We are a small clinic that fits prostheses to children, and we need a right-hand prosthesis for a child who has a working wrist and part of the palm but no fingers or thumb.
It is worn on the hand and forearm and driven by the wearer's own wrist; the other hand is sound.

1. Volume: 40 a year, each fitted to one child. The maker is a small 3D printing and machining workshop with no moulds or dies, and one technician who assembles with hand tools.
2. Fit: the remaining palm is 34 mm wide, 25 mm thick and reaches 28 mm beyond the wrist's axis, with a rounded end. The wrist is 42 mm wide. The forearm is about 180 mm round, and the fit must adjust by at least 12 mm of girth either way.
3. Effort: the hand goes from open to closed within 35 degrees of wrist movement and opens again when the wrist relaxes. Closing it empty takes no more than 1 N m. A firm grip is 2.5 N m.
4. Use: carry 0.5 kg on the fingers, with round handles of 25 to 45 mm. Pick up small things between thumb and index, pad to pad. The thumb must also be able to lie out of the way beside the palm.
5. Skin: no more than 0.3 MPa in a firm grip. No hard edges, and no gap at the wrist that traps skin.
6. Loads of a moment, without breaking: 4.2 N m from the wrist; a jerk of 100 N along the arm, shared by four fingers; a knock of 25 N on any fingertip, backward or sideways.
7. Size and mass: no longer than 280 mm with the fingers straight, and no heavier than 200 g.
8. Environment and upkeep: sweat, soap, rain and sand. We replace whatever wears in our own clinic, with hand tools.

# The design

**What a child's wrist can give**

The wrist supplies all the force and travel. I plan on 30 degrees, from 5 back to 25 forward, which leaves some of the 35 in reserve. In a firm grip the palm pushes on a pad 21 mm above the wrist's axis: 2500 / 21 = 119 N. The forearm must balance that. With a back pad 35.5 mm above the middle of the front cuff pads, and the push 68 mm above them, the back pad carries 119 × 68 / 35.5 = 228 N. These two forces size the pads on the palm and on the back of the wrist.

**Enough cord for a fist**

Rigid links from the cuff would need a joint of their own at every knuckle. Cords can pass two finger joints and bend round corners, so each digit gets one 0.9 mm UHMWPE cord.

A finger takes up about 21.5 mm of cord between open and shut. A cord lying on the back of the hand would run about 21 mm from the wrist's axis, and 30 degrees would draw only 21 × 0.52 = 11 mm, half a fist. So a column of six rings stands off the back of the hand and leads the cords past the axis at 41 mm: 41 × 0.524 = 21.5 mm.

In a firm grip on a handle the thumb's cord stays slack, and the four finger cords share 2500 / 41 = 61 N, or 15 N each. I estimate that 55 to 70% arrives after the bends. At 9 N and an arm of about 8 mm, a finger presses with roughly 9 × 8 / 30 = 2.4 N on a handle 30 mm from its knuckle.

An equaliser would share the pull more evenly. But a beam between cords 5.6 mm apart can make up less than 5.6 mm of difference, and a blocked finger needs up to 21. I leave it out. Each cord ends instead in its own bar on the cuff, which a screw draws down by up to 7 mm.

**Joints that fold 110 degrees**

A printed flexure would save the pins. A 1 mm leaf 5 mm long, bent through 110 degrees, strains by 1 × 1.92 / (2 × 5) = 19% in every fist, too much for nylon. So the joints are forks and tongues on 4 mm aluminium pins.

Braided elastic cords on the backs open them. The knuckle's is 1.2 mm thick and pulls 1.3 N at 70% stretch; the middle joint's is 1.5 mm and pulls 2.9 N. The softer one lets the knuckle shut first, so the finger reaches round a thing before it curls.

Each pin lies between its own head and a countersunk M2.5 screw that seats on the pin's end. Metal meets metal, and the nylon is not clamped. Shoulders and an anvil in each finger base stop both joints. A 25 N knock on the middle fingertip acts 80 mm above the palm's deck, so its 7.5 × 8 mm knuckle post sees 25 × 80 / 80 = 25 MPa. Sideways on the same finger it is 25 × 80 / 75 = 27 MPa. Both are nominal, against 48 MPa for the nylon; the corners see more, and those of a 6.5 mm post would see an estimated 50.

The knuckles are staggered front to back, and a row of eyes in the palm's rim carries nothing.

**A thumb with two places**

A thumb fixed opposite the fingers would pinch but could not lie flat. Driving its swing from the wrist would need a sixth cord and take effort from the grip. The other hand is sound, so it sets the thumb: the base swings 100 degrees on a post of the palm. Two 5 × 2 mm EPDM O-rings, squeezed by 25%, hold it. I estimate 200 N mm of drag against 30 from a grip, falling to 65 if the print leaves 0.5 mm more room.

The thumb's cord passes over centre as the base swings, so it is as long parked as opposed. It is tied 19.5 mm slack. The tip therefore waits open for a handle and comes up only at the end of the stroke, to meet the index.

**The wrist, where skin is closest**

The socket's hard wall ends 0.5 mm above the wrist's axis, so its edge hardly moves into the arm. A foam lip runs on below it, and a springy serpentine band guards the gap to the cuff.

The hinge is a 7 mm aluminium pivot each side. At 4.2 N m the palm pushes with 200 N and the cords pull with 102 N, so each pivot carries about 112 N. That is 112 / (7 × 1.95) = 8 MPa in the cuff's ear. Its hexagon head lies in a pocket under a foam pad, so one key works the screw from outside.

Backward, the palm's heel meets a bumper on the cuff. Forward, a recess in each side bar meets a horn on the ear. If all cords are slack, 4.2 N m puts 4200 / (2 × 13) = 162 N on each horn.

**A cuff that follows the arm**

Straps over a rigid shell would leave the shell's girth fixed. I slot the cuff into four leaves, 2 mm thick and 3.4 mm at their necks, and tie them with one lace. Five knots at one end, 8 mm apart, set the girth to 16 mm more or less than printed. The slots are printed with square edges, which would press into the arm, so the workshop files and sands them round to 0.8 mm before the pads go in.

**Printing 40 a year**

With no moulds, the choice is between printing methods. Filament would need supports under the tubes that cross the hollow palm, where a tool hardly reaches. Sintered PA12 needs none; the powder is blown out. The cuff, palm and digits are printed on their sides, so that most pin holes come out round and bending runs along the layers. All five tips are dipped in rubber for grip. Pins and pivots are turned from 6061 bar and anodised; pads are laser-cut foam.

Bought in are the screws, O-rings, elastic strips with crimped ferrules, lace and cord.

**Threading and upkeep**

Fingers go onto the palm in the order little, ring, index, middle, then the thumb, cord guide and socket. The cuff gets its band, back pad, bars and screws, and a clip that keeps the screws in. The hand is lowered over the ears and the pivots are closed. Cords come last, because each has a straight tube across the palm and can be pushed through the assembled hand. The strips slip sideways into slotted seats, so a worn one is changed without taking out a pin.

**Check against the brief**

1. Volume and tooling: met. No piece needs a mould, and assembly takes keys, a screwdriver and glue.
2. Fit: met but for the tightest girth. The socket is 34 mm wide inside, with 26 mm between the middles of its pads and 29.5 mm from the wrist's axis to its end. There are 42 mm between the wrist pads. The forearm's 180 mm lies between the 172 mm round the cuff pads' faces and the 191 mm round the wall. The lace adjusts girth by 16 mm either way, but drawn in that far, the leaves swing from their necks and need about 16 × 49 / 37 = 21 mm of slot at the lower rim. They have 18, and the knot before draws in only 8 of the 12 mm asked, so the slots must be widened there.
3. Effort: stroke met, at 30 degrees. Closing the empty hand is estimated at 0.8 N m; that and the reopening are to be tested.
4. Use: both thumb places are met. The 0.5 kg grip is to be tested on handles of 25 to 45 mm: I estimate 5 N on a 50 mm handle, the weakest case, and 3 N in the pinch. A 65 mm cup will probably slip, and a hot drink in it would scald the child. The instructions must say that hot drinks are held in the sound hand; whether that is enough for a child, the clinic has yet to answer.
5. Skin: pressure is too close to call. Laid flat, the pads average 119 / (32 × 16) = 0.23 MPa on the palm and 228 / (42 × 22) = 0.25 MPa on the back of the wrist. Curved as drawn, they face the push with only 25.4 and 35.3 mm of width, which makes 0.29 MPa on both, against 0.3. Larger pads have to be worked out. No hard edges is met on socket and cuff: the rims of socket and cuff are rounded or padded, and the cuff's slots, drawn square as they are printed, are filed to the 0.8 mm of its lower rim. In a 2 mm wall that leaves 2 − 2 × 0.8 = 0.4 mm flat. The spring band's 1 mm strip is still drawn square, and must be rounded as well. Pressure peaks and freedom from trapping are to be tested in wear.
6. Loads: 4.2 N m and the 100 N jerk are to be tested. The 25 N knock is not yet shown to pass: I estimate 50 MPa at the corners of knuckle posts 6.5 mm thick, against 48, so they are 7.5 mm thick, which leaves at most 50 × 6.5 / 7.5 = 43 MPa. Their forks are 13.8 mm wide and still clear each other at a spacing of 15 mm. Since the 50 MPa is an estimate and the margin is only about a tenth, the stress there and in the tips' 5 mm tongues must be calculated, and the knock must be tested too. A knock on the back of a shut middle finger may mark its stop from 17 N, so that stop must be enlarged to bear 25 N.
7. Length met, about 245 mm with the fingers straight. Mass is estimated at 150 to 170 g, to be weighed.
8. Upkeep met with hand tools for cords, strips, O-rings, pins and pads. It is missed for the spring band, whose glued pegs must be drilled out. They must snap into the cuff instead. How large a barb a 2.4 mm peg can spring through its seat has to be worked out, and its hold be tested over the wrist's whole stroke. Resistance to sweat, soap, rain and sand is to be tested.

Two trade-offs remain. Without an equaliser the cords share a grip unevenly. And the cord channels will bed in during the first firm grips, which the tension screws take up.

The model that follows still has the band's glued pegs and square edges, the narrow cuff slots, the smaller pads and the middle finger's small stop, and no hand goes to a child before they are changed.

design.py (build123d, millimetres) builds the pieces and their assembly, and ends with product, the parts list, where each made piece names the folder of its shop programs. Part 1 of 2:

FILE: design.py
"""A child's wrist-driven right hand in sintered nylon. z runs up the forearm, +x toward the thumb, -y is the palm side.

The wearer tilts the socket forward. That lifts the cord guide away from the tensioner on the cuff, five cords draw the digits
shut, and the elastic strips on their backs open them again. The thumb is swung out by hand to face the fingers."""
import math
from types import SimpleNamespace as Sizes

from build123d import *


# ---------------------------------------------------------------- sizes
WALL, PALM_WALL = 2.6, 2  # of the socket and of the palm
SKIN_EDGE, CUFF_EDGE, RIM_EDGE = 0.8, 0.6, 1.2  # rounds on edges that meet the skin, on the cuff's front rim and on the palm's rim
PLAY = 0.25  # a side, between printed faces that slide
CORD_D, CHANNEL_D, TUBE_D, MOUTH_D, MOUTH_OUT = 0.9, 2.1, 4.2, 3.3, 0.8  # flexor cords of UHMWPE braid, their channels, and the tubes with flared mouths in the palm
# The cords of index and ring turn down into the deck over the round lip of a solid boss, which stands so far out from the mouth
BELL = Sizes(fingers=("Index", "Ring"), d=6.2, length=8, out=0.6, lip=1.4, edge=0.6)

# Back strips, from ferrule to ferrule, with their pull at 25% and 70% stretch. The long one is the softer, so that a knuckle shuts before its tip starts.
# They are braided elastic cord, since sintered nylon cannot stretch over a pinned joint
SHORT_STRIP = Sizes(d=1.5, ferrule=2.6, fitted=22, free=17.5, newtons=(1.6, 2.9))
LONG_STRIP = Sizes(d=1.2, ferrule=2.2, fitted=50, free=41, newtons=(0.8, 1.3))
FERRULE_L, STRIP_PLAY, STRIP_SLOT, STRIP_WINDOW, CLEAT_D, CLEAT_NECK = 3, 0.5, 1, 5, 5, 2.8  # a stretched strip slips sideways into its slotted cleats

# Motion in degrees from the pose as drawn; closing is positive.
WRIST_RANGE = (-5, 25)
KNUCKLE_RANGE, RING_RANGE, INDEX_RANGE, MIDDLE_RANGE = (-17, 85), (-15, 75), (-18, 90), (-20, 90)  # the ring finger stands back and reaches the palm sooner; the index meets the thumb
THUMB_BASE_RANGE, THUMB_TIP_RANGE = (0, 100), (-14, 70)  # the base lies beside the palm at 0, and faces the fingers at 100
THUMB_PINCH = 10  # the tip's curl when it meets the index

# Screws that close the pins and pivots: stainless, with lacquered heads and a nylon locking patch on the thread. Each seats on its pin's end, metal on metal
PIN_SCREW = Sizes(d=2.5, pitch=0.45, core=2.05, length=6, head_d=5.6, key=1.5, seat=3.3, tapped=6)  # ISO 10642; seat: where the cone bears; tapped: depth in the pin
WRIST_SCREW = Sizes(d=4, pitch=0.7, core=3.3, length=5, head_d=10, head_h=1, key=2, seat=4.2, tapped=7.5)  # a binding screw with a wide flat head

# Hinges: a tongue in a forked lug; stop is the length of the shoulder behind it. The lugs are as wide as 25 N on a fingertip asks
KNUCKLE = Sizes(lug_d=9, lug_w=13.8, tongue_d=8, tongue_w=7.5, stop=6)
MIDDLE = Sizes(lug_d=8.2, lug_w=11.4, tongue_d=7.4, tongue_w=5, stop=5)
SWING = Sizes(lug_d=9.5, lug_w=16, tongue_d=11.2, tongue_w=8)  # the thumb's base on the palm
LUG_EDGE, ANVIL_TURN = 0.7, 35
FRONT_STOP, FRONT_STOP_THICK, KNUCKLE_ROOM_D = 3.2, 1.1, 12.8  # the shoulder on which a knuckle shuts, and the room that it swings in
# The cheeks run out to the end of each shoulder, and a buttress backs it: so thick at that end, down to a heel (y, z) from the pin
STOP_THICK, BUTTRESS_ROUND, MIDDLE_HEEL, BACK_HEEL, FRONT_HEEL = 2.5, 1, (6.5, -6), (5.5, 8.5), (-6.5, 7.5)

# Each pin lies in both cheeks of its fork, between its own head and that of its screw. A 2 mm hexagon key holds it while the screw is turned
PIN_D, PIN_HEAD_D, PIN_HEAD, PIN_KEY, PIN_KEY_DEEP = 4, 5.3, 0.8, 2.02, 3
# A wrist pivot runs through ear and foot. Its head of 7/16 inch hexagon bar lies in a pocket of the ear, so that its screw is turned from outside alone
WRIST_PIVOT = Sizes(hexagon=11.11, head=1.2, d=7, length=4.7)
PIN_PLAY, PIN_LEAD, END_PLAY = 0.3, 0.2, 0.1  # round a journal or head, the lead-in, and under a wrist screw's head
# An O-ring in each end of the thumb's post drags on the fork: 200 N mm in all against 30 from a grip, and 65 if the print leaves 0.5 mm more room
O_RING = Sizes(bore=5, cord=2, seat=1.25, lead=0.7)

# Fingers. at: the knuckle. joint: the middle joint from it (y, z). base: rows (z, width, front, back) from the knuckle, trimmed to the
# side outline cut. tip: rows along the tip, which leans forward from the middle joint. window: y of the threading window from that joint.
# root: foot of the palm's post. outlet, mouth: where the cord leaves the base and enters the palm. screw: the side of the knuckle's screw.
# slant: of the middle strip, backward and toward the thumb. hood: upper end and slant of the knuckle strip. knuckle: its range.
# fist: the middle joint's angle when the wrist has drawn all its cord. creases: side outlines of the folds in the skin.
FINGERS = {
    "Index": Sizes(
        at=(22.5, 3.5, 178), joint=(-0.5, 22), lean=25, chin=18.5, dome=6, window=-7.5, root=(3.5, -13), outlet=(-6, 11), mouth=(-11, -13.5),
        screw=1, slant=(3, -5), hood=((1, 8, 2), (-1, -5)), knuckle=INDEX_RANGE, fist=5, base_crease=None, tip_crease=None,
        base=[(-1, 12, -10, 7.5), (5, 13, -11.5, 7.5), (8, 13, -10.2, 7.5), (12, 12, -8, 7.5), (18, 13, -9, 7), (25, 12, -8, 7)],
        cut=[(-16, 9), (-11, 8), (-5, 6), (3, 3.5), (7, 0.5), (14, 0.5), (14, 18), (6, 18.5), (-2, 20), (-16, 23)],
        tip=[(3, 11.5, -4, 9.5), (10, 11.5, -3, 9.5), (16, 11, -2, 9.5), (22, 10.5, -0.5, 9), (27, 10.5, 0, 8.5), (32.5, 9, 0, 7)]),
    "Middle": Sizes(
        at=(7.5, -14.5, 172.5), joint=(-2, 31), lean=30, chin=15, dome=6, window=-7, root=(9, -7.5), outlet=(-5.5, 8), mouth=(-1.5, -9.5),
        screw=1, slant=(12, 0), hood=((3.5, 13.5, 2.5), (18, -2)), knuckle=KNUCKLE_RANGE, fist=81, base_crease=None, tip_crease=[(3.5, 24.5), (-5, 31.2), (-5, 33.4)],
        base=[(-2, 14, -10, 19), (3, 14, -10.5, 17.5), (8, 14, -11.5, 14.5), (11, 13.5, -11, 12), (16, 12, -7.5, 10.5), (22, 12.5, -8.5, 9.5), (32, 13, -10, 6)],
        cut=[(-16, 6.5), (-2, 6), (2, 8), (6.5, 7.5), (11.5, 4), (13.5, -0.5), (22, -0.5), (22, 28.5), (5, 28.5), (-16, 30)],
        tip=[(3, 12.5, -3.5, 9.5), (11, 12.5, -3.5, 9), (17, 12, -4, 9), (21, 11.5, -3, 9), (24, 11, -2, 8.5), (30, 11, -3, 7.5), (36.5, 10, -2.5, 6)]),
    "Ring": Sizes(
        at=(-7.5, 1, 174.5), joint=(-7, 27), lean=35, chin=15, dome=6.5, window=-6, root=(6, -11.5), outlet=(-5.5, 7), mouth=(-5.5, -11),
        screw=-1, slant=(17, 0), hood=((0, 12.5, 2), (0, -3.5)), knuckle=RING_RANGE, fist=76, base_crease=None, tip_crease=None,
        base=[(-2, 14, -11, 18), (2, 14, -13, 16.5), (6, 14, -14, 14), (10, 13, -12, 10), (15, 12, -11.5, 7), (21, 12, -13, 4), (28, 12.5, -13, 1.5)],
        cut=[(-18, 4.5), (-3, 4.5), (2, 7), (6, 6), (9, 3), (10, -0.5), (22, -0.5), (22, 24.5), (0, 24.5), (-18, 25.5)],
        tip=[(3, 12, -2.5, 9), (11, 12, -2, 9), (17, 11.5, -1.5, 8.5), (23, 11, -1, 8.5), (29, 11, -1.5, 7.5), (34.5, 9.5, -2.5, 6)]),
    "Little": Sizes(
        at=(-22.5, -19.5, 168.5), joint=(-2, 17), lean=35, chin=15, dome=5.5, window=-5.5, root=(12, -9.5), outlet=(-6.5, 7), mouth=(1, -9),
        screw=1, slant=(14, -7), hood=((1.5, 11.5, 3.5), (19, -1)), knuckle=KNUCKLE_RANGE, fist=85, base_crease=[(-0.5, 12), (-10, 7.2), (-10, 9)], tip_crease=None,
        base=[(-1, 12, -7.5, 14), (4, 12, -8, 11.5), (8, 12, -8.5, 9), (12, 12, -8.5, 7), (17, 12, -9, 4.5)],
        cut=[(-14, 4), (-4, 4.5), (-1, 8), (3, 8), (7, 5), (9, 1.2), (18, 1.2), (18, 15), (2, 14.5), (-14, 14)],
        tip=[(3, 11, -6, 9), (10, 11, -5, 8.5), (15, 10.5, -3.5, 8), (19, 10, -2, 8.5), (24, 10, -1, 8), (28.5, 9, -0.5, 7)]),
}
BACK_EYE, CORD_EYE, TIP_CLEAT, TIP_HEEL = (5.4, 5), (-0.5, 12.5), (9.5, 5), (7.5, 6)  # (y, z) on every tip
EYE_D, EYE_HOLE_D, BEAD_D, BEAD_DOWN, CREASE_DEEP = 6.2, 2.6, 4, 12, 0.5  # a bead on each base takes its middle strip in
WINDOW_D, WINDOW_RIM_D, WINDOW_X, WINDOW_DOWN, WINDOW_TURN = 4.2, 7, 5.3, 3.5, 20
CORD_IN, CORD_OVER = (-3.8, -6.2), (-4.3, -2.2)  # the top of a base's channel from its middle joint, and the cord on a post

# Thumb: its frame stands on the flat of the ball of the thumb, with x square to it. Rows: (z, x0, x1, front, back).
FLAT_TURN, FLAT_OUT, THUMB_ALONG, THUMB_Z, THUMB_GAP = -32, 26, 10.5, 135.5, 5.6
THUMB_JOINT, THUMB_TWIST = (18, -3, 21), -45  # the tip's hinge is turned, so that it curls in toward the fingers
THUMB_BASE = [(-13, 3, 8.5, -4, 3), (-11, 0, 11, -7.5, 6), (-6, -4, 15, -10, 9), (0, -6, 19, -11, 10.5), (6, -6, 22.5, -11.5, 11), (11, -3, 24.5, -10.5, 9.5), (15, 3, 24, -8, 6.5)]
THUMB_TIP = [(-7, -5.5, 6, -6, 5), (0, -6.5, 7, -7.5, 6.5), (5, -5.5, 8.5, -6.5, 8), (10, -3, 10, -3.5, 8.5), (13.5, 0, 11.5, -1.5, 9)]
THUMB_DOME, THUMB_HEEL_D = 5.5, 12.6
NAIL_HOLE, NAIL_KNOT_D, THUMB_CLEAT, THUMB_SLANT = (9.5, 7.5, 16), 3.2, (-1, 6.8, 3.5), (-7, -16)
THUMB_SCOOP, THUMB_SCOOP_D = (23, -9, 16.5), 12  # a hollow in the base's shoulder, under the tip's heel
FLAT_RIB, FLAT_RIB_D = ((0, -6, 11), (0, -6, 20)), 1.6
# The base swings like a door on a hinge that lies aslant behind it: its middle is so far along, across and off the flat
SWING_TILT, SWING_AT, REST_AT, REST_D = 25, (1, -6, 5), (3, 6), 6
THUMB_CORD_TIP, THUMB_CORD_IN, THUMB_EYE_D = (0, -3.5, 8.5), (0, -6.5, -9.5), 6.5  # from the tip's hinge
FLAT_HOLE = (-11.5, 2.3)  # along and across the base's hinge: the cord passes over centre, and is as long on either stop

# Wrist: each side bar ends in a round foot that laps over an ear of the cuff; the seam lets it turn, and a flush screw holds it
WRIST_Z, FOOT_D, FOOT_X, FOOT_OUT, EAR_X, EAR_D = 67, 14, 26, 29.5, 22.5, 18
# Inside each bar a horn of the ear ends the forward stroke. Its face leans back from upright and runs from root to reach, between the bar and a pad
HORN = Sizes(lean=10, root=11, reach=15, top=4.5, edge=1, blend=(2.6, 8.2), flank=(-7.8, 3.8), gusset=[(8, -4), (13, -2.8), (8.4, 1.8)])
BUMPER = Sizes(d=7, width=22, lean=8)  # on the tensioner's hood: the palm's heel meets it when the wrist is tilted back

# Palm: rows (z, x0, x1, front, back, fullness, hollow of the hand, ball of the thumb).
PALM = [(58, -FOOT_OUT, FOOT_OUT, -22, 22, 3, 0, 0), (74, -FOOT_OUT, FOOT_OUT, -21, 21, 2.9, 0, 0), (88, -28, 28, -17.5, 19, 2.4, 0, 0),
        (101, -27, 27, -15, 17, 2.2, 0, 0), (110, -27, 27, -15.5, 17, 2.2, 0, 0),
        (117, -27, 27.5, -16, 17.5, 2.2, 0, 1.5), (124, -27, 28, -16, 18, 2.2, -0.5, 6), (133, -27.5, 29, -16, 18.5, 2.3, -1.5, 10), (144, -29, 29, -15.5, 19, 2.4, -2.5, 7.5),
        (150, -29, 29, -15, 19, 2.5, -2.5, 5), (156, -28, 28.5, -13.5, 19, 2.6, -1.5, 1), (160, -28.5, 28.5, -14.5, 19, 2.6, -0.5, 0), (165, -29, 29, -16.5, 19, 2.6, 0, 0),
        (173, -29, 29.5, -16.5, 19, 2.6, 0, 0)]
SWELLS = ((-100, 24), (-58, 32))  # where hollow and ball lie round the palm, and how far they spread
SWELLS_INSIDE, FLAT_WALL = (1, 0.85), 2.5  # how far the inside follows them, and the wall behind the thumb's flat
PALM_Z, BAR_FRONT = 101, -1
BAR_INSIDE = [(EAR_X + 0.3, 50), (EAR_X + 0.3, 81.5), (22.2, 84), (22.2, 88), (20, 95), (16, 101.5), (16, 104), (26.5, 115)]  # (x, z): each bar thickens inward toward its root
BAR_GUSSET = [(21.8, 50), (21.8, 85), (17, 94), (10, PALM_Z)]  # and the back wall runs down into it
BAR_BEVEL = [(30, -16), (22.4, -5), (22.4, BAR_FRONT), (15, BAR_FRONT + 6), (15, 30), (40, 30), (40, -16)]  # (x, y)
SIDE_BAR = [(BAR_FRONT - 2, PALM_Z), (BAR_FRONT - 0.5, PALM_Z - 1), (BAR_FRONT, PALM_Z - 3), (BAR_FRONT, 76), (-4.9, 71.8), (0, WRIST_Z), (FOOT_D / 2 - 0.5, WRIST_Z + 1), (10.5, WRIST_Z + 4.5), (11.5, 78), (18, PALM_Z)]  # (y, z)
RIM = [(-36, 162), (-20, 163.5), (-6, 166), (8, 168.5), (22, 167.8), (36, 168.5)]  # (x, z) of the top rim
DECK_DOWN, DECK = 3.5, 3.2  # the floor that carries the knuckles
POST_WEB = [(-1, -6.6), (6, -5.8), (6, -9), (-0.5, -9)]  # (y, z) from the middle knuckle: it ties that post to the front wall
PALM_EYES = [(-27, -24.5, -3, 162.5, 8), (-18.5, -13.5, -2.5, 164, 9), (3, 12, -7, 167.2, 7.5), (13.5, 18, 8, 167, 8), (24, 27, 7, 168.5, 7)]  # x0, x1, y, z, d
HEEL = Sizes(width=39, front=(18, 101), back=(22, 104), d=7.5)  # ledge under the cord guide

# Socket for the wearer's own palm.
SOCKET = [(58, -17, 17, -17.5, 14, 2.3), (63, -18.5, 18.5, -20, 15.5, 2.3), (70, -19.5, 19.5, -21.7, 16, 2.4), (76, -19.7, 19.7, -22.5, 16, 2.55), (83, -20.5, 20.5, -23, 16, 2.45),
          (89, -21, 21, -21.7, 15, 2.35), (94, -20, 20, -19.3, 14, 2.3)]
SOCKET_DOME = 8
DIMPLES, DIMPLE_R, DIMPLE_DEEP, DIMPLE_BLEND = ((94, 22), (90.5, 44), (73, 8)), 9, 0.4, 6  # (z, turn) of shallow dents in its belly
SOCKET_LIP = WRIST_Z + 0.5  # the hard wall ends above the wrist's axis, so that it never swings into the arm; a foam lip runs on to the band
SOCKET_CUT = [(-30, SOCKET_LIP), (-7, SOCKET_LIP), (-4, 73), (-1.5, 77), (-2.5, 81), (-7.5, 86), (1.5, 86), (1.5, 77), (9, 77), (12, 72), (24, 72), (24, 50), (-30, 50)]
SOCKET_END = 98  # the room ends in a flat, on which a pad covers the screws
PLINTH = Sizes(length=25, width=23, y=1, top=106, seat=103, screw_x=7.5, boss_d=9, boss=14, rib=3.5, pocket=(6, 17, 5.5))  # two screws draw it against two ribs across the palm
SPIGOT_D, SPIGOT, SPIGOT_PLAY = 6, 1.5, 0.4

# Cuff: rows of the wall, and the two ribs as (z, height off the wall).
CUFF = [(0, -32, 39.5, -28, 37.5, 2), (20, -31.5, 36, -27.5, 34.5, 2), (34, -31, 32, -26.5, 31, 2), (46, -29.7, 30, -25, 26, 2), (56, -FOOT_OUT, FOOT_OUT, -23.5, 23, 2),
        (61, -FOOT_OUT, FOOT_OUT, -23, 22.5, 2), (70, -FOOT_OUT, FOOT_OUT, -22.5, 26, 2)]  # at the back the top flares away from the wrist
CUFF_WALLS = (2, 2, 2.8, 3.4, 2.8, 2.2, 2.2)  # at these rows: the leaves thicken toward their necks
RIBS = [(0, 0.3), (1.2, 1.8), (4, 2.7), (7.5, 2.3), (10, 1), (12, 0), (16, 0), (17.5, 1), (19, 2), (21.5, 2.4), (24, 1.7), (26.5, 0.5), (31, 0), (38, 0), (46, 0), (56, 0), (61, 0), (65, 0), (70, 0)]
LIP_Z, LIP_W, LIP_OUT, LIP_TURNS = 44, 7, 1, (-8, 16, 83, 101, 259, 277)  # the leaves' corners curl out beside the slots
CUFF_TOP = [(-30, 52), (-8.5, 61.2), (-8.5, 67.5), (-4, 67.5), (5, 65), (30, 65)]  # (y, z)
FRONT_SLOT = [(-3, -2), (0, 21), (0, 46.5), (-7, 47), (-7, 51.5), (12, 51.5), (12, 46.5), (4.5, 46.5), (4, 21), (1.5, -2)]  # (x, z)
SIDE_SLOT = [(2.5, -2), (-0.5, 25), (-0.5, 46.5), (-6, 46.5), (-6, 50.5), (9.5, 51), (9.5, 47), (4, 47), (3.5, 25), (7.5, -2)]  # (y, z)
BACK_SLOT_X, BACK_SLOT_W, BACK_SLOT_TOP = 3, 4, 23
STUD_Z, STUD_W, STUD_H, STUD_OUT, STUD_HEAD, STUD_NECK = 15, 7.4, 5, 4, 1.8, 3.2
STUD_PAD = Sizes(w=8, h=5.5, out=0.7, above=1.3)  # the flat that each stud stands on
STUD_TURNS = (-18, 17, 65, 101, 155, 291)  # from the palm side toward the thumb
# A lace that does not stretch runs round the groove under the studs, and ties the leaves into a ring. One end is knotted behind a slotted lug. The other has five
# knots, with 3.8 mm of bare cord between them for the 3 mm of the second lug: they set the girth to 16 mm more or less than it is printed
LACE = Sizes(d=1.8, z=12.4, knot=4.2, pitch=8, spare=2, lug=(3, 8, 5.5), turns=(257, 209))

# Spring band: a serpentine each side of a tongue guards the gap under the socket. (x, z) of its right half.
# It leans out, so that the socket's belly meets it only late in the stroke and bends it 1.7 mm, at 11 MPa
BAND_T, BAND_X, BAND_PEG_X, BAND_PEG_D, BAND_SEAT, BAND_FOOT = 1, 1.5, 7.5, 2.4, 56.5, (3.6, 2.8, 2.6)
BAND_FACE = [(54, -FOOT_OUT, FOOT_OUT, -23, 23, 2), (70, -FOOT_OUT, FOOT_OUT, -25, 23, 2)]
BAND = [(1.8, 67.5), (3.5, 66), (5, 62.8), (9, 62.3), (14, 63), (18.5, 65), (21, 65.5), (23, 61.5), (18.5, 59), (13.5, 57.6), (6, 57), (6, 59),
        (13, 59.5), (18.5, 61), (18.5, 62.5), (14, 61.1), (9, 60.4), (3.4, 60.8), (1.4, 65.3)]

# Tensioner on the back of the cuff: five bars slide in a hood and are drawn down by screws in a block.
BAR_PITCH, BAR_Y, BAR_Z, BAR_W, BAR_DEEP, BAR_L, BAR_PLAY, BAR_TAB, BAR_EYE_D = 5.6, 38.5, 50, 4, 5, 36, 0.2, 4.5, 2
TENSIONER_W, TENSIONER_BACK, TENSIONER_EDGE, SCREW_SEAT, POCKET_Z = 29.2, 42.5, 2, 39, 43
BLOCK = [(20, 27), (38, 27), (TENSIONER_BACK, 29.5), (TENSIONER_BACK, 39), (38, 47), (20, 49.5)]  # (y, z)
HOOD = [(20, 73), (30, 74.5), (TENSIONER_BACK, 80), (TENSIONER_BACK, 85.5), (33, 92), (20, 93.5)]
CLIP = Sizes(length=28, width=6, thick=1.4, z=35.4, hole=3.3)  # under the heads, so that a slack cord cannot drop its bar
STEM = Sizes(width=10, front=22, root=34, back=30)  # carries the hood
HOOD_POCKET = Sizes(width=24, deep=11.5, z=(78.5, 88))  # in the face toward the socket
BLOCK_POCKET = Sizes(at=(31.5, 44.5), length=5, d=2.5, deep=1.5)  # in each side of the block
BLOCK_BOSS = Sizes(x=10, y=31.5, d=3.5, z=(46, 51))  # on top of the block, beside the stem
NUB_D, NUBS = 2.5, ((13, 35.5, 27), (12, 42, 80.5))  # under the block and on the hood's back edge, each side

# Cord guide: a column of six rings off the back of the hand. BEAD: (height, how far inside the full size).
RINGS, RING_PITCH, RING_W, RING_DEEP, RING_WALL, GUIDE_Y, GUIDE_TOP = 6, 7.6, 27, 11, 2, 35, 140
BEAD = [(0, 1), (1.5, 0.3), (4, 0), (6.2, 0.3)]
SPINE_W, SPINE_FRONT, GUIDE_POST_D, GUIDE_FOOT, GUIDE_SEAT, GUIDE_POSTS = 11, 26, 7.5, 23, 26.5, (1, 4)  # posts on the second and fifth ring
FAIRLEAD = Sizes(y=30.5, z=138.5, d=5.5, width=21, pitch=3.9, groove=0.5)  # the cords turn down over a grooved bar

# Screws that form their own thread in nylon
SMALL_SCREW = Sizes(d=2.2, pilot=1.7, clear=2.6, head_d=4.2, head_h=1.8, room=4.7)
SOCKET_SCREW = Sizes(d=2.9, pilot=2.3, clear=3.3, head_d=5.6, head_h=2.4, room=6.2)
TENSION_SCREW_L, GUIDE_SCREW_L, SOCKET_SCREW_L = 19, 9.5, 16

# Foam against the skin: width round the limb, height, and where its middle lies. It beds to its wall, but is drawn at one radius
CUFF_PAD = Sizes(w=26, h=26, t=3, r=26, corner=0, at=[(20, turn) for turn in (42, 132, 228, 318)])
BACK_PAD = Sizes(w=42, h=22, t=5, r=32, corner=4, y=20.8, z=55.5, lean=7)  # it takes the reaction of a grip, 230 N, at 0.25 MPa, and stands over the cuff's rim
SOCKET_PAD = Sizes(w=32, h=16, t=3, r=19, corner=0, at=[(88, 0), (87, 180)])
LIP_PAD = Sizes(w=40, h=15, t=3, r=18, corner=4, y=-19.5, z=69.5, lean=0)  # it lines the socket's edge, and keeps the skin out of the gap to the cuff
FLAT_PAD_T, WRIST_PAD, END_PAD = 1.5, Sizes(w=22, h=14, lean=30), Sizes(w=23, h=12)  # over the pivots and horns, and over the socket's screws


# ---------------------------------------------------------------- sculpted bodies
def through(xs, rows, x):
    """The row at x on curves that pass through the given rows and never overshoot them."""
    rates = [[(v - u) / (q - p) for u, v in zip(a, b)] for a, b, p, q in zip(rows, rows[1:], xs, xs[1:])]
    slopes = [rates[0], *([2 * p * q / (p + q) if p * q > 0 else 0 for p, q in zip(a, b)] for a, b in zip(rates, rates[1:])), rates[-1]]
    k = max(0, min(len(xs) - 2, sum(p <= x for p in xs) - 1))
    h = xs[k + 1] - xs[k]
    t = (x - xs[k]) / h
    return [(1 + 2 * t) * (1 - t) ** 2 * a + t * (1 - t) ** 2 * h * p + t * t * (3 - 2 * t) * b + t * t * (t - 1) * h * q
            for a, b, p, q in zip(rows[k], rows[k + 1], slopes[k], slopes[k + 1])]


def row_at(rows, z):
    return through([r[0] for r in rows], rows, z)


def rim_point(row, turn):
    """The point of a row's outline at that angle from +x. Fullness 2 is an ellipse, 3 is nearly square."""
    z, x0, x1, y0, y1, n, *swells = row
    c, s = math.cos(math.radians(turn)), math.sin(math.radians(turn))
    r = (abs(c) ** n + abs(s) ** n) ** (-1 / n)
    out = sum(high * math.exp(-(((turn - at + 180) % 360 - 180) / spread) ** 2) for high, (at, spread) in zip(swells, SWELLS))
    return Vector((x0 + x1) / 2 + ((x1 - x0) / 2 * r + out) * c, (y0 + y1) / 2 + ((y1 - y0) / 2 * r + out) * s, z)


def outline_of(row):
    """A row's outline as two splines that meet without a kink."""
    halves = []
    for start in (45, 225):
        ways = [(rim_point(row, turn + 0.5) - rim_point(row, turn - 0.5)) * 15 for turn in (start, start + 180)]
        halves.append(Edge.make_spline([rim_point(row, start + 15 * k) for k in range(13)], ways, parameters=list(range(13)), scale=False))
    return Wire(halves)


def skin(rows, dome=0, count=12):
    """A smooth solid along z through the rows, lofted over so many even sections and closed by a dome of that height."""
    if dome:
        z, x0, x1, y0, y1, n = rows[-1]
        x, y = (x0 + x1) / 2, (y0 + y1) / 2
        rows = [*rows, *((z + dome * math.sqrt(1 - f * f), x + (x0 - x) * f, x + (x1 - x) * f, y + (y0 - y) * f, y + (y1 - y) * f, n) for f in (0.9, 0.7, 0.45, 0.25, 0.08))]
    run = [0]
    for a, b in zip(rows, rows[1:]):
        run.append(run[-1] + math.hypot(b[0] - a[0], max(abs(v - u) for u, v in zip(a[1:], b[1:]))))
    return Solid.make_loft([outline_of(through(run, rows, run[-1] * k / (count - 1))) for k in range(count)])


def inset(rows, wall):
    """Rows one wall further in."""
    return [(z, x0 + wall, x1 - wall, y0 + wall, y1 - wall, n, *(high * part for high, part in zip(swells, SWELLS_INSIDE))) for z, x0, x1, y0, y1, n, *swells in rows]


def room(rows, wall, past=1):
    """Rows of the hollow inside, which runs out below and so far past the top."""
    rows = inset(rows, wall)
    return [(rows[0][0] - 1, *rows[0][1:]), *rows[1:-1], (rows[-1][0] + past, *rows[-1][1:])]


def limb(rows, fullness):
    return [(z, -w / 2, w / 2, front, back, fullness) for z, w, front, back in rows]


def wall_place(rows, z, turn):
    """A plane on a wall, its z pointing outward; turn counts from the palm side toward the thumb."""
    at, ahead, above = (rim_point(row_at(rows, z + dz), turn - 90 + dt) for dz, dt in ((0, 0), (0, 0.1), (0.1, 0)))
    return Plane(at, x_dir=ahead - at, z_dir=(ahead - at).cross(above - at))


# ---------------------------------------------------------------- features
def turned(point, angle):
    """A point (y, z) turned about a hinge; positive closes."""
    c, s = math.cos(math.radians(angle)), math.sin(math.radians(angle))
    return point[0] * c - point[1] * s, point[0] * s + point[1] * c


def shifted(point, by):
    return point[0] + by[0], point[1] + by[1]


def on_lug(point, hinge, way):
    """Where a straight edge from a point (y, z) runs into a hinge's lug; way is the sense in which it goes round."""
    part = (hinge.lug_d / 2 - 0.1) / math.hypot(*point)
    return turned((point[0] * part, point[1] * part), way * math.degrees(math.acos(part)))


def up(slant):
    """A direction that slants forward from upright."""
    return Vector(0, *turned((0, 1), slant))


def down(slant, skew):
    """A direction that slants backward and toward the thumb from straight down."""
    return Vector(math.tan(math.radians(skew)), math.tan(math.radians(slant)), -1).normalized()


def rod(a, b, d, end_d=None):
    a, b = Vector(a), Vector(b)
    place = Plane(a, z_dir=b - a)
    return Solid.make_cone(d / 2, end_d / 2, (b - a).length, place) if end_d else Solid.make_cylinder(d / 2, (b - a).length, place)


def barrel(at, d, x0, x1, edge=0):
    """A round lug or hole along x at (y, z)."""
    solid = rod((x0, *at), (x1, *at), d)
    return solid.fillet(edge, solid.edges().filter_by(GeomType.CIRCLE)) if edge else solid


def pin_hole(at, d, x0, x1):
    """A hole along x with a lead-in at x0, where its pin goes in."""
    way = math.copysign(1, x1 - x0)
    return [barrel(at, d, x0, x1), rod((x0 - way * 0.1, *at), (x0 + way * 0.4, *at), d + 0.8, d - 0.2)]


def countersink(at, sizes, x, way):
    """The seat of a screw's head, flush at x; way points out of the work."""
    rim, low = x + way * PIN_PLAY / 2, x - way * (sizes.head_d - sizes.d) / 2
    return [rod((rim, *at), (low, *at), sizes.head_d + PIN_PLAY, sizes.d), barrel(at, sizes.head_d + PIN_PLAY, rim, x + way * 9)]


def fork_holes(at, hinge, way=1):
    """The holes in both cheeks of a fork: the pin's head lies flush in one, and its screw in the other, on the side way."""
    face = way * hinge.lug_w / 2
    seat = way * PIN_HEAD - face
    return [barrel(at, PIN_HEAD_D + PIN_PLAY, -face - way * 9, seat), *pin_hole(at, PIN_D + PIN_PLAY, seat, face), *countersink(at, PIN_SCREW, face, way)]


def plate(outline, x0, x1, radius=0, edge=0):
    """A side outline (y, z) drawn out along x, with round corners and edges."""
    with BuildPart() as part:
        with BuildSketch(Plane.YZ.offset(min(x0, x1))) as sketch:
            Polygon(*outline, align=None)
            if radius:
                fillet(sketch.vertices(), radius)
        extrude(amount=abs(x1 - x0), dir=(1, 0, 0))
        if edge:
            fillet([e for face in part.faces().filter_by(Axis.X) for e in face.edges()], edge)
    return part.part


def slab(outline, y0, y1, radius=0):
    """A front outline (x, z) drawn out along y."""
    with BuildPart() as part:
        with BuildSketch(Plane.XZ.offset(-y0)) as sketch:
            Polygon(*outline, align=None)
            if radius:
                fillet(sketch.vertices(), radius)
        extrude(amount=y1 - y0, dir=(0, 1, 0))
    return part.part


def link(a, b, d, width, edge=0):
    """A flat link with round ends at a and b (y, z)."""
    with BuildPart() as part:
        with BuildSketch(Plane.YZ):
            SlotCenterPoint(((a[0] + b[0]) / 2, (a[1] + b[1]) / 2), b, d)
        extrude(amount=width / 2, both=True)
        if edge:
            fillet([e for face in part.faces().filter_by(Axis.X) for e in face.edges()], edge)
    return part.part


def cleat(end, toward):
    """The boss round a strip's ferrule; toward is the way that the strip leaves."""
    back = -FERRULE_L - 2
    with BuildPart() as part:
        with BuildSketch(Plane.XZ):
            Polygon((0, back), (CLEAT_D / 2, back), (CLEAT_D / 2, CLEAT_NECK - 1.5), (CLEAT_D / 2 - 0.4, CLEAT_NECK), (0, CLEAT_NECK), align=None)
        revolve(axis=Axis.Z)
        fillet(part.edges().filter_by(GeomType.CIRCLE).sort_by(Axis.Z)[0], 1.8)
    return Plane(Vector(end), z_dir=Vector(toward)) * part.part


def strip_seat(strip, end, toward, opens=(0, 1, 0), neck=CLEAT_NECK, bore=0, deep=7):
    """The pocket for a ferrule and the slotted neck that it bears on. With a bore, the strip comes down that, and is hooked in through a window."""
    wide, hole = strip.ferrule + STRIP_PLAY, strip.d + STRIP_PLAY
    with BuildPart() as seat:
        for z, length in ((0, -FERRULE_L - STRIP_PLAY), (neck, STRIP_WINDOW))[:2 if bore else 1]:
            with BuildSketch(Plane.XY.offset(z)):
                SlotCenterPoint((deep / 2, 0), (deep, 0), wide)
            extrude(amount=length)
        with BuildSketch():
            Circle(hole / 2)
            Rectangle(deep, STRIP_SLOT, align=(Align.MIN, Align.CENTER))
        extrude(amount=neck)
        add(rod((0, 0, neck + 1), (0, 0, bore), wide - 0.1) if bore else rod((0, 0, neck - 1), (0, 0, neck + 3), hole - 0.1, hole + 2))
    toward, opens = Vector(toward), Vector(opens)
    return Plane(Vector(end), x_dir=opens - toward * opens.dot(toward), z_dir=toward) * seat.part


def channel(a, b, past=1):
    a, b = Vector(a), Vector(b)
    return rod(a - (b - a).normalized() * past, b + (b - a).normalized() * past, CHANNEL_D)


def flare(mouth, inward):
    """The bell mouth of a channel, which spares the cord its edge."""
    mouth, inward = Vector(mouth), Vector(inward).normalized()
    return rod(mouth - inward * MOUTH_OUT, mouth + inward * 1.8, MOUTH_D + 0.3, CHANNEL_D - 0.3)


def bell(mouth, inward):
    """A boss round a channel's mouth, with a round lip."""
    with BuildPart() as boss:
        with BuildSketch(Plane.XZ) as wall:
            with Locations((CHANNEL_D / 2 - 0.05, -BELL.out)):
                Rectangle((BELL.d - CHANNEL_D) / 2 + 0.05, BELL.length, align=Align.MIN)
            fillet(wall.vertices().group_by(Axis.X)[0].sort_by(Axis.Y)[0], BELL.lip)
            fillet(wall.vertices().group_by(Axis.X)[-1], BELL.edge)
        revolve(axis=Axis.Z)
    return Plane(Vector(mouth), z_dir=Vector(inward)) * boss.part


# ---------------------------------------------------------------- places that several pieces share
BAR_X = dict(zip(("Thumb", *FINGERS), (BAR_PITCH * k for k in (2, 1, 0, -1, -2))))
THUMB_PLACE = Rot(0, 0, FLAT_TURN) * Pos(FLAT_OUT, THUMB_ALONG, THUMB_Z)
THUMB_HINGE = Pos(THUMB_JOINT) * Rot(0, 0, THUMB_TWIST)
THUMB_SWING = Plane((0, 0, 0), x_dir=-up(SWING_TILT), z_dir=(1, 0, 0)).location * Pos(SWING_AT)  # x along the base's hinge, z off the flat
CORD_HOLE = (*FLAT_HOLE, -SWING_AT[2])


def placed(place, point):
    return (place * Pos(Vector(point))).position


def on_tip(f, point, closed=0):
    """A point (y, z) of a finger's tip, from its knuckle."""
    return Vector(0, *shifted(turned(point, f.lean + closed), f.joint))


def strip_ends(strip, top, slant):
    """Lower and upper end of a strip."""
    return Vector(top) + down(*slant) * strip.fitted, Vector(top)


def middle_strip(f):
    return strip_ends(SHORT_STRIP, on_tip(f, TIP_CLEAT), f.slant)


def knuckle_strip(f):
    return strip_ends(LONG_STRIP, Vector(f.at) + Vector(f.hood[0]), f.hood[1])


def thumb_strip():
    return strip_ends(SHORT_STRIP, THUMB_CLEAT, THUMB_SLANT)


def on_fairlead(name, angle):
    """A cord's centre in its groove, so many degrees behind the top of the bar."""
    return Vector(BAR_X[name] / BAR_PITCH * FAIRLEAD.pitch, FAIRLEAD.y, FAIRLEAD.z) + up(-angle) * ((FAIRLEAD.d + CORD_D) / 2 - FAIRLEAD.groove + 0.1)


def cord_way(name):
    """Both ends of the straight on which a digit's cord crosses the palm, from its mouth to the fairlead."""
    if name == "Thumb":
        return placed(THUMB_PLACE * THUMB_SWING, CORD_HOLE), on_fairlead(name, 0)
    return Vector(FINGERS[name].at) + Vector(0, *FINGERS[name].mouth), on_fairlead(name, 30)


def pin_length(hinge):
    """From under the head to the end on which the screw seats."""
    return hinge.lug_w - PIN_HEAD - (PIN_SCREW.head_d - PIN_SCREW.seat) / 2


def cuff_room():
    return [inset([row], wall)[0] for row, wall in zip(CUFF, CUFF_WALLS)]


def ring_z(k):
    """The middle of a ring of the cord guide."""
    return GUIDE_TOP - BEAD[-1][0] / 2 - k * RING_PITCH


def band_pegs():
    """Where the band stands on the cuff's rim."""
    inside = [rim_point(row_at(inset(BAND_FACE, BAND_T), BAND_SEAT), -turn / 2) for turn in range(360)]
    return [(x, round(min(inside, key=lambda p: abs(p.X - x)).Y, 1)) for x in (BAND_X + BAND_PEG_X, BAND_X - BAND_PEG_X)]


def horn_face(closed=0, relief=0):
    """The stop face of a horn from the wrist's axis, as it lies to the hand when the wrist is so far closed. The relief lifts it off the root."""
    return [turned(shifted(point, (0, relief)), -HORN.lean - closed) for point in (HORN.blend, (0, HORN.root), (0, HORN.reach))]


def o_ring_places():
    """The middles of the two O-rings, along the thumb's hinge."""
    return [side * (SWING.tongue_w / 2 - O_RING.seat + O_RING.cord / 2) for side in (1, -1)]


# ---------------------------------------------------------------- digits
def finger_base(f):
    """Origin on the knuckle pin."""
    (low_end, high_end), rising = middle_strip(f), -down(*f.slant)
    hood_end, falling = Vector(f.hood[0]), down(*f.hood[1])
    tongue_back = math.degrees(math.atan2(*BACK_EYE)) - f.lean - MIDDLE_RANGE[0]  # how tongue and post lie when the finger is straight
    post_back = math.degrees(math.atan2(f.root[0], -f.root[1])) - f.knuckle[0]
    post_front = post_back + f.knuckle[0] - f.knuckle[1]  # and the post when the knuckle is shut
    top_stop = [shifted(turned((MIDDLE.tongue_d / 2, along), -tongue_back), f.joint) for along in (0, MIDDLE.stop, 9)]
    low_stop = [turned((KNUCKLE.tongue_d / 2, -along), post_back) for along in (0, KNUCKLE.stop, 11)]
    front_stop = [turned((-KNUCKLE.tongue_d / 2, -along), post_front) for along in (0, FRONT_STOP, 12)]
    top_end = [turned((MIDDLE.tongue_d / 2 + thick, MIDDLE.stop), -tongue_back) for thick in (0, STOP_THICK)]  # the shoulders' ends and what backs them
    top_heel = [shifted(f.joint, (y, MIDDLE_HEEL[1])) for y in (MIDDLE_HEEL[0], 0)]
    strip_x = (low_end + rising * (f.joint[1] - low_end.Z) / rising.Z).X  # where the middle strip passes its shoulder
    low_back = turned((KNUCKLE.tongue_d / 2 + STOP_THICK, 0.5 - KNUCKLE.stop), post_back)
    front_back = turned((-KNUCKLE.tongue_d / 2 - FRONT_STOP_THICK, -FRONT_STOP), post_front)
    groove_top = max(2.5, turned(f.mouth, -f.knuckle[1])[1] + 0.5)  # the cord's way out when the knuckle is shut
    eye, shut = on_tip(f, CORD_EYE, MIDDLE_RANGE[1]), f.lean + MIDDLE_RANGE[1] + ANVIL_TURN  # where the tip's cord eye lands when it is shut
    anvil = [shifted(turned((-EYE_D / 2 - back, along), shut), (eye.Y, eye.Z)) for back, along in ((0, -1.2), (0, 1.5), (1.5, 1.5), (5, -1.2), (-6, 1.5), (-6, -1.2))]
    top_slot, low_slot = (hinge.tongue_w / 2 + PLAY for hinge in (MIDDLE, KNUCKLE))
    top_side, low_side = (hinge.lug_w / 2 - 1 for hinge in (MIDDLE, KNUCKLE))
    window = Vector(WINDOW_X, *shifted(f.joint, (f.window, -WINDOW_DOWN)))
    out = Vector(math.cos(math.radians(WINDOW_TURN)), -math.sin(math.radians(WINDOW_TURN)), 0)
    with BuildPart() as base:
        add(skin(limb(f.base, 2.4), count=14))
        add(plate(f.cut, -10, 10), mode=Mode.INTERSECT)
        if f.base_crease:
            add(plate(f.base_crease, 2.5, 10) - skin(inset(limb(f.base, 2.4), CREASE_DEEP), count=14), mode=Mode.SUBTRACT)
        # a rimmed window through which the cord is steered
        rim = rod(window - out * 3.5, window, WINDOW_RIM_D + 2, WINDOW_RIM_D)
        add(rim.fillet(0.8, rim.edges().filter_by(GeomType.CIRCLE)))
        add(link((0, 0), (0.5, 6), KNUCKLE.lug_d, KNUCKLE.lug_w, LUG_EDGE))
        add(link(f.joint, shifted(f.joint, (1, -5)), MIDDLE.lug_d, MIDDLE.lug_w, LUG_EDGE))
        # shoulders, tied to both cheeks, stop the finger when it is straight and the knuckle when it is shut
        add(plate([f.joint, top_stop[1], shifted(top_stop[1], (0.8, -1.2)), *top_heel], -top_side, top_side))
        buttress = [shifted(f.joint, p) for p in (on_lug(top_end[0], MIDDLE, 1), *top_end)] + top_heel  # one each side of the strip
        add([plate(buttress, strip_x + side * (SHORT_STRIP.d + STRIP_PLAY) / 2, side * top_side, BUTTRESS_ROUND) for side in (1, -1)])
        add(plate([on_lug(low_stop[1], KNUCKLE, -1), low_stop[1], low_back, BACK_HEEL, FRONT_HEEL, front_back, front_stop[1], on_lug(front_stop[1], KNUCKLE, 1)], -low_side, low_side))
        bead = rod(high_end - rising * BEAD_DOWN, high_end - rising * (BEAD_DOWN + 5), BEAD_D)
        add([cleat(low_end, rising), cleat(hood_end, falling), bead.fillet(1, bead.edges().filter_by(GeomType.CIRCLE))])
        # the two forks, and a groove for the cord in front of the knuckle
        front = [shifted(f.joint, p) for p in ((3, 15), (-20, 15), (-20, -9), (-8, -9), (-6, CORD_IN[1]), (-2, CORD_IN[1]))]
        add(plate([top_stop[0], top_stop[2], *front], -top_slot, top_slot), mode=Mode.SUBTRACT)
        add(barrel(f.joint, MIDDLE.tongue_d + 2 * PLAY, -top_slot, top_slot), mode=Mode.SUBTRACT)
        # an anvil under the window stops the tip when it is shut
        add(plate(anvil[:4], -top_slot - 0.3, top_slot + 0.3))
        add(plate([*anvil[:2], *anvil[4:]], -top_slot, top_slot), mode=Mode.SUBTRACT)
        add(plate([low_stop[0], low_stop[2], (low_stop[2][0], -15), (front_stop[2][0], -15), front_stop[2], front_stop[0]], -low_slot, low_slot), mode=Mode.SUBTRACT)
        add(barrel((0, 0), KNUCKLE.tongue_d + 2 * PLAY, -low_slot, low_slot), mode=Mode.SUBTRACT)
        add(plate([(0, -8), (-13, -8), (-13, groove_top), shifted(f.outlet, (-1.6, 0)), shifted(f.outlet, (1.6, 0)), (0, 0)], -1.2, 1.2), mode=Mode.SUBTRACT)
        add([*fork_holes((0, 0), KNUCKLE, f.screw), *fork_holes(f.joint, MIDDLE)], mode=Mode.SUBTRACT)
        add(rod(window - out * 4.5, window + out * 3, WINDOW_D), mode=Mode.SUBTRACT)
        low, high = Vector(0, *f.outlet), Vector(0, *shifted(f.joint, CORD_IN))
        add([channel(low, high), flare(low, high - low), flare(high, low - high)], mode=Mode.SUBTRACT)
        add([strip_seat(SHORT_STRIP, low_end, rising, neck=SHORT_STRIP.fitted - BEAD_DOWN), strip_seat(LONG_STRIP, hood_end, falling)], mode=Mode.SUBTRACT)
    return base.part


def finger_tip(f):
    """Origin on the middle pin, z along the tip."""
    end, toward = Vector(0, *TIP_CLEAT), placed(Rot(-f.lean, 0, 0), down(*f.slant))
    slope = (f.chin - TIP_HEEL[1]) / 10
    eye, guide = Vector(0, *CORD_EYE), Vector(0, *turned(CORD_IN, -f.lean))
    with BuildPart() as tip:
        add(skin(limb(f.tip, 2.2), f.dome, 24))
        if f.tip_crease:
            add(plate(f.tip_crease, -10, 10) - skin(inset(limb(f.tip, 2.2), CREASE_DEEP), count=14), mode=Mode.SUBTRACT)
        add(plate([shifted(TIP_HEEL, (-20, 20 * slope)), TIP_HEEL, shifted(TIP_HEEL, (8, -2)), (16, -5), (-13, -5)], -10, 10), mode=Mode.SUBTRACT)
        add(link(BACK_EYE, shifted(BACK_EYE, (-0.5, 5)), EYE_D, MIDDLE.tongue_w, 1))
        # the tongue reaches across the open joint to its pin
        add(link((0, 0), (0.8 * BACK_EYE[0], 0.8 * BACK_EYE[1]), MIDDLE.tongue_d, MIDDLE.tongue_w))
        add(link(CORD_EYE, shifted(CORD_EYE, (3, 4)), EYE_D, MIDDLE.tongue_w, 1))
        # the strip's cleat runs out in a ridge along the back
        add([cleat(end, toward), rod(end, (0, BACK_EYE[0] + 1, 20), CLEAT_D - 0.4, 3)])
        add([barrel((0, 0), PIN_D + PIN_PLAY, -8, 8), barrel(BACK_EYE, EYE_HOLE_D, -8, 8), barrel(CORD_EYE, EYE_HOLE_D, -3.5, 3.5)], mode=Mode.SUBTRACT)
        add(rod(eye, eye + (guide - eye).normalized() * 5, CHANNEL_D), mode=Mode.SUBTRACT)
        add(strip_seat(SHORT_STRIP, end, toward), mode=Mode.SUBTRACT)
    return tip.part


def make_index_base():
    return finger_base(FINGERS["Index"])


def make_index_tip():
    return finger_tip(FINGERS["Index"])


def make_middle_base():
    return finger_base(FINGERS["Middle"])


def make_middle_tip():
    return finger_tip(FINGERS["Middle"])


def make_ring_base():
    return finger_base(FINGERS["Ring"])


def make_ring_tip():
    return finger_tip(FINGERS["Ring"])


def make_little_base():
    return finger_base(FINGERS["Little"])


def make_little_tip():
    return finger_tip(FINGERS["Little"])

def make_thumb_base():
    """Origin on the flat of the palm, x square to it."""
    swung = THUMB_SWING * Rot(-THUMB_BASE_RANGE[1], 0, 0)  # how the palm lies to the base when that faces the fingers
    half, round_post = SWING.tongue_w / 2 + PLAY, SWING.tongue_d / 2 + PLAY
    post_way = [(round_post, 0), (round_post, -12), (-12, -12), *(turned((-round_post, -along), -THUMB_BASE_RANGE[1]) for along in (12, 0))]
    eye, holes = placed(THUMB_HINGE, THUMB_CORD_IN), [placed(place, CORD_HOLE) for place in (THUMB_SWING, swung)]
    above = placed(THUMB_HINGE * Rot(THUMB_PINCH, 0, 0), THUMB_CORD_TIP)
    through_eye = ((eye - above).normalized() + ((holes[0] + holes[1]) / 2 - eye).normalized()).normalized()
    low_end, high_end = (placed(THUMB_HINGE, end) for end in thumb_strip())
    with BuildPart() as base:
        add(skin([(*r, 2.1) for r in THUMB_BASE], count=16))
        split(bisect_by=Plane.YZ.offset(THUMB_GAP))
        add([THUMB_HINGE * barrel((0, 0), THUMB_HEEL_D + 3, -9, 12), Pos(THUMB_SCOOP) * Solid.make_sphere(THUMB_SCOOP_D / 2)], mode=Mode.SUBTRACT)
        add([THUMB_HINGE * link((0, 0), (0, -10), MIDDLE.tongue_d, MIDDLE.tongue_w), Pos(eye) * Solid.make_sphere(THUMB_EYE_D / 2)])
        add(THUMB_HINGE * barrel((0, 0), PIN_D + PIN_PLAY, -4, 4), mode=Mode.SUBTRACT)
        # the fork in the gap behind it; a flat on both cheeks lands on the palm and ends the swing
        add(THUMB_SWING * link((0, 0), (0, 4), SWING.lug_d, SWING.lug_w, LUG_EDGE))
        add(swung * Solid.make_box(60, 60, 20, Plane((-30, -30, -SWING_AT[2] - 20))), mode=Mode.SUBTRACT)
        add([THUMB_SWING * s for s in (barrel((0, 0), 2 * round_post, -half, half), plate(post_way, -half, half), *fork_holes((0, 0), SWING))], mode=Mode.SUBTRACT)
        # the cheeks' leading edges are chamfered, so that they ride over the O-rings
        with BuildSketch(THUMB_SWING * Plane.XY):
            for side in (1, -1):
                Polygon(*((side * (half + deep), SWING.lug_d / 2 - O_RING.lead + out) for deep, out in ((-0.2, -0.2), (O_RING.lead + 0.2, O_RING.lead + 0.2), (-0.2, O_RING.lead + 0.2))[::side]), align=None)
        revolve(axis=Axis(THUMB_SWING.position, -THUMB_SWING.x_axis.direction), revolution_arc=180, mode=Mode.SUBTRACT)
        # the cord's one guide is a bell-mouthed eye; under it a slit lets the cord swing with the base
        neck = eye + through_eye * 1.5
        add(rod(eye - through_eye * 6, neck, MOUTH_D + 2, CHANNEL_D - 0.3), mode=Mode.SUBTRACT)
        fan = Plane(neck, x_dir=holes[1] - holes[0], z_dir=(holes[1] - neck).cross(holes[0] - neck))
        with BuildSketch(fan):
            Polygon(*((p.X, p.Y) for p in map(fan.to_local_coords, (neck, *holes))), align=None)
            offset(amount=CHANNEL_D / 2 + 0.2)
        extrude(amount=CHANNEL_D / 2 + 0.1, both=True, mode=Mode.SUBTRACT)
        add(strip_seat(SHORT_STRIP, low_end, (high_end - low_end).normalized(), bore=SHORT_STRIP.fitted), mode=Mode.SUBTRACT)
    return base.part


def make_thumb_tip():
    """Origin on its pin."""
    slot = MIDDLE.tongue_w / 2 + PLAY
    stops = [turned((side * MIDDLE.tongue_d / 2, -along), -angle) for side, angle, along in zip((1, 1, -1, -1), sorted(2 * THUMB_TIP_RANGE), (0, 9, 12, 0))]
    nail, cord = Vector(NAIL_HOLE), Vector(THUMB_CORD_TIP)
    with BuildPart() as tip:
        add(skin([(*r, 2.1) for r in THUMB_TIP], THUMB_DOME, 20))
        with BuildSketch(Plane.YZ):
            Polygon((-12, 3), (0, 0), (12, 3), (12, -12), (-12, -12), align=None)
            Circle(THUMB_HEEL_D / 2, mode=Mode.SUBTRACT)
        extrude(amount=15, both=True, mode=Mode.SUBTRACT)
        add(cleat(THUMB_CLEAT, down(*THUMB_SLANT)))
        # the fork's floor stops the tip both ways, and has a groove for the cord
        add([plate([*stops[:2], (-12, -9), *stops[2:]], -slot, slot), barrel((0, 0), MIDDLE.tongue_d + 2 * PLAY, -slot, slot)], mode=Mode.SUBTRACT)
        add(plate([(0, 0), (-12, -4), (-12, cord.Z), (cord.Y + 1.5, cord.Z)], -1.2, 1.2), mode=Mode.SUBTRACT)
        add(fork_holes((0, 0), MIDDLE), mode=Mode.SUBTRACT)
        # the cord is knotted in a recess of the nail
        way = (nail - cord).normalized()
        add([channel(cord, nail), flare(cord, way), rod(nail - way * 4, nail + way * 3, NAIL_KNOT_D)], mode=Mode.SUBTRACT)
        add(strip_seat(SHORT_STRIP, THUMB_CLEAT, down(*THUMB_SLANT), neck=7), mode=Mode.SUBTRACT)
    return tip.part


# ---------------------------------------------------------------- palm, socket and cord guide
def under_rim(top, bottom):
    """What lies between two depths under the palm's rim."""
    with BuildPart() as band:
        with BuildSketch(Plane.XZ):
            with BuildLine():
                upper, lower = (Spline(*((x, z - down) for x, z in RIM)) for down in (top, bottom))
                Line(upper @ 0, lower @ 0)
                Line(upper @ 1, lower @ 1)
            make_face()
        extrude(amount=40, both=True)
    return band.part


def make_palm():
    ways, strips = [cord_way(name) for name in BAR_X], [knuckle_strip(f) for f in FINGERS.values()]
    swing, screws = THUMB_PLACE * THUMB_SWING, [Vector(side * PLINTH.screw_x, 0, PLINTH.top) for side in (1, -1)]
    post = swing * link((0, 0), (0, -SWING_AT[2] - 1), SWING.tongue_d, SWING.tongue_w)
    with BuildPart() as hollow:
        add(skin(room(PALM, PALM_WALL), count=24))
        add(under_rim(DECK_DOWN, DECK_DOWN + DECK), mode=Mode.SUBTRACT)
        add(THUMB_PLACE * Solid.make_box(20, 80, 40, Plane((-FLAT_WALL, -40, -20))), mode=Mode.SUBTRACT)
        for side in (1, -1):  # the side bars are thicker than the shell, and bevelled in front
            bevelled = Solid.extrude(Face(Wire.make_polygon([(side * x, y, 49) for x, y in BAR_BEVEL])), (0, 0, 70))
            add(slab([(side * x, z) for x, z in (*BAR_INSIDE, (35, BAR_INSIDE[-1][1]), (35, 50))], -25, 25) & bevelled, mode=Mode.SUBTRACT)
        # two ribs from wall to wall carry the socket's plinth
        for seat in screws:
            add(plate([(-30, seat.Z), (30, seat.Z), (30, seat.Z + 4), (0, seat.Z + PLINTH.boss - 1), (-30, seat.Z + 4)], seat.X - PLINTH.rib / 2, seat.X + PLINTH.rib / 2), mode=Mode.SUBTRACT)
        # a straight tube takes each cord and each knuckle strip across the hollow, so that it can be pushed through with the hand assembled
        add([rod(a - (b - a).normalized() * 0.5, b, TUBE_D) for a, b in ways], mode=Mode.SUBTRACT)
        for low, high in strips:
            rising = (high - low).normalized()
            deck = row_at(RIM, high.X)[1] - DECK_DOWN - DECK / 2
            add(rod(low - rising * (FERRULE_L + 2), low + rising * (deck - low.Z) / rising.Z, CLEAT_D - 0.4), mode=Mode.SUBTRACT)
            add(Plane(low, x_dir=Vector(0, 1, 0).cross(rising), z_dir=rising) * plate([(-1, -FERRULE_L - 1.8), (9, -FERRULE_L - 1.8), (9, 9.5), (-1, 9.5)], -2.6, 2.6), mode=Mode.SUBTRACT)
    with BuildPart() as palm:
        add(skin(PALM, count=44))
        add(under_rim(-20, 0), mode=Mode.SUBTRACT)
        fillet(palm.faces().sort_by(Axis.Z)[-1].edges(), RIM_EDGE)
        add(THUMB_PLACE * Solid.make_box(20, 80, 46, Plane((0, -40, -23))), mode=Mode.SUBTRACT)
        add(hollow.part, mode=Mode.SUBTRACT)
        # two side bars are left under the shell; their feet take the wrist pivots
        with BuildSketch(Plane.YZ):
            Polygon((-40, 50), (40, 50), (40, PALM_Z), (-40, PALM_Z), align=None)
            Polygon(*SIDE_BAR, align=None, mode=Mode.SUBTRACT)
            with Locations((0, WRIST_Z)):
                Circle(FOOT_D / 2, mode=Mode.SUBTRACT)
        extrude(amount=40, both=True, mode=Mode.SUBTRACT)
        add(slab([*BAR_GUSSET, *((-x, z) for x, z in BAR_GUSSET[::-1])], 0, 30), mode=Mode.SUBTRACT)
        # on the skin's side each bar is cut back round the ear and its horn; the end of that recess is the forward stop
        with BuildSketch(Plane.YZ.shift_origin((0, 0, WRIST_Z))):
            Circle(HORN.reach + 2 * PLAY)
            blend, root, tip = horn_face(WRIST_RANGE[1], 2 * PLAY)
            Polygon((0, 0), blend, root, (2 * tip[0], 2 * tip[1]), (-20, 20), (-20, 0), align=None, mode=Mode.INTERSECT)
            Circle(EAR_D / 2 + 2 * PLAY)
        extrude(amount=FOOT_X, both=True, mode=Mode.SUBTRACT)
        for side in (1, -1):
            seat = side * (FOOT_OUT - WRIST_SCREW.head_h - END_PLAY)
            add([*pin_hole((0, WRIST_Z), WRIST_PIVOT.d + PIN_PLAY, side * FOOT_X, side * FOOT_OUT), barrel((0, WRIST_Z), WRIST_SCREW.head_d + PIN_PLAY, seat, side * 40)], mode=Mode.SUBTRACT)
        for seat in screws:
            add(rod(seat, seat + (0, 0, PLINTH.boss), PLINTH.boss_d))
            add([rod(seat, seat + (0, 0, SPIGOT + PLAY), SPIGOT_D + SPIGOT_PLAY), rod(seat, seat + (0, 0, PLINTH.boss), SOCKET_SCREW.pilot)], mode=Mode.SUBTRACT)
        # the heel and a boss above it carry the cord guide
        add(link(HEEL.front, HEEL.back, HEEL.d, HEEL.width, 3))
        for k in GUIDE_POSTS:
            z = ring_z(k)
            add(rod((0, 15, z), (0, GUIDE_FOOT + SPIGOT, z), GUIDE_POST_D + 2.3))
            add([rod((0, GUIDE_FOOT, z), (0, 30, z), GUIDE_POST_D + SPIGOT_PLAY), rod((0, 14, z), (0, 30, z), SMALL_SCREW.pilot)], mode=Mode.SUBTRACT)
        # the row of eyes inside the rim carries nothing: the posts between them are the hinges
        add([barrel((y, z), d, x0, x1, 0.8) for x0, x1, y, z, d in PALM_EYES])
        for f in FINGERS.values():
            at = Vector(f.at)
            add(Pos(at) * barrel((0, 0), KNUCKLE_ROOM_D, -KNUCKLE.lug_w / 2 - 0.5, KNUCKLE.lug_w / 2 + 0.5), mode=Mode.SUBTRACT)
            add(Pos(at) * link((0, 0), f.root, KNUCKLE.tongue_d, KNUCKLE.tongue_w))  # each post reaches across the open joint to its pin
            add(Pos(at) * barrel((0, 0), PIN_D + PIN_PLAY, -4, 4), mode=Mode.SUBTRACT)
        add(Pos(FINGERS["Middle"].at) * plate(POST_WEB, -KNUCKLE.tongue_w / 2, KNUCKLE.tongue_w / 2))
        add([barrel((y, z), EYE_HOLE_D, x1 - 1.5, x1 + 0.1) for x0, x1, y, z, d in PALM_EYES], mode=Mode.SUBTRACT)
        # the knuckle strips are hooked in at the back of the hand
        add([strip_seat(LONG_STRIP, low, (high - low).normalized(), bore=LONG_STRIP.fitted) for low, high in strips], mode=Mode.SUBTRACT)
        # the thumb's post, the rest that its base lies on, and a rib on the flat
        add([post, THUMB_PLACE * barrel(REST_AT, REST_D, -2, THUMB_GAP, 0.5), THUMB_PLACE * rod(*FLAT_RIB, FLAT_RIB_D)])
        floor = SWING.tongue_w / 2 - O_RING.seat  # of the O-rings' seats
        seats = [barrel((0, 0), O_RING.bore + 2 * O_RING.cord, side * floor, side * SWING.tongue_w / 2) for side in (1, -1)]
        add([swing * s for s in (*seats, *pin_hole((0, 0), PIN_D + PIN_PLAY, -floor, SWING.tongue_w))], mode=Mode.SUBTRACT)
        # the little finger's cord goes in under its post, and the middle finger's through the front wall
        mouth, end = cord_way("Little")
        add(rod(mouth, mouth + (end - mouth).normalized() * 10, TUBE_D + 0.6))
        for name, (a, b) in zip(BAR_X, ways):
            inward = (b - a).normalized()
            if name in BELL.fingers:  # the boss takes the place of the tube's end
                add(rod(a - inward, a + inward * BELL.lip, TUBE_D + 0.6), mode=Mode.SUBTRACT)
                add(bell(a, inward))
            else:
                add(flare(a, inward), mode=Mode.SUBTRACT)
            if name == "Middle":  # its flare opens right through the slanted front wall
                add(rod(a - inward * 2, a - inward * MOUTH_OUT, MOUTH_D + 0.3), mode=Mode.SUBTRACT)
            add(channel(a, b, 2), mode=Mode.SUBTRACT)
    return palm.part
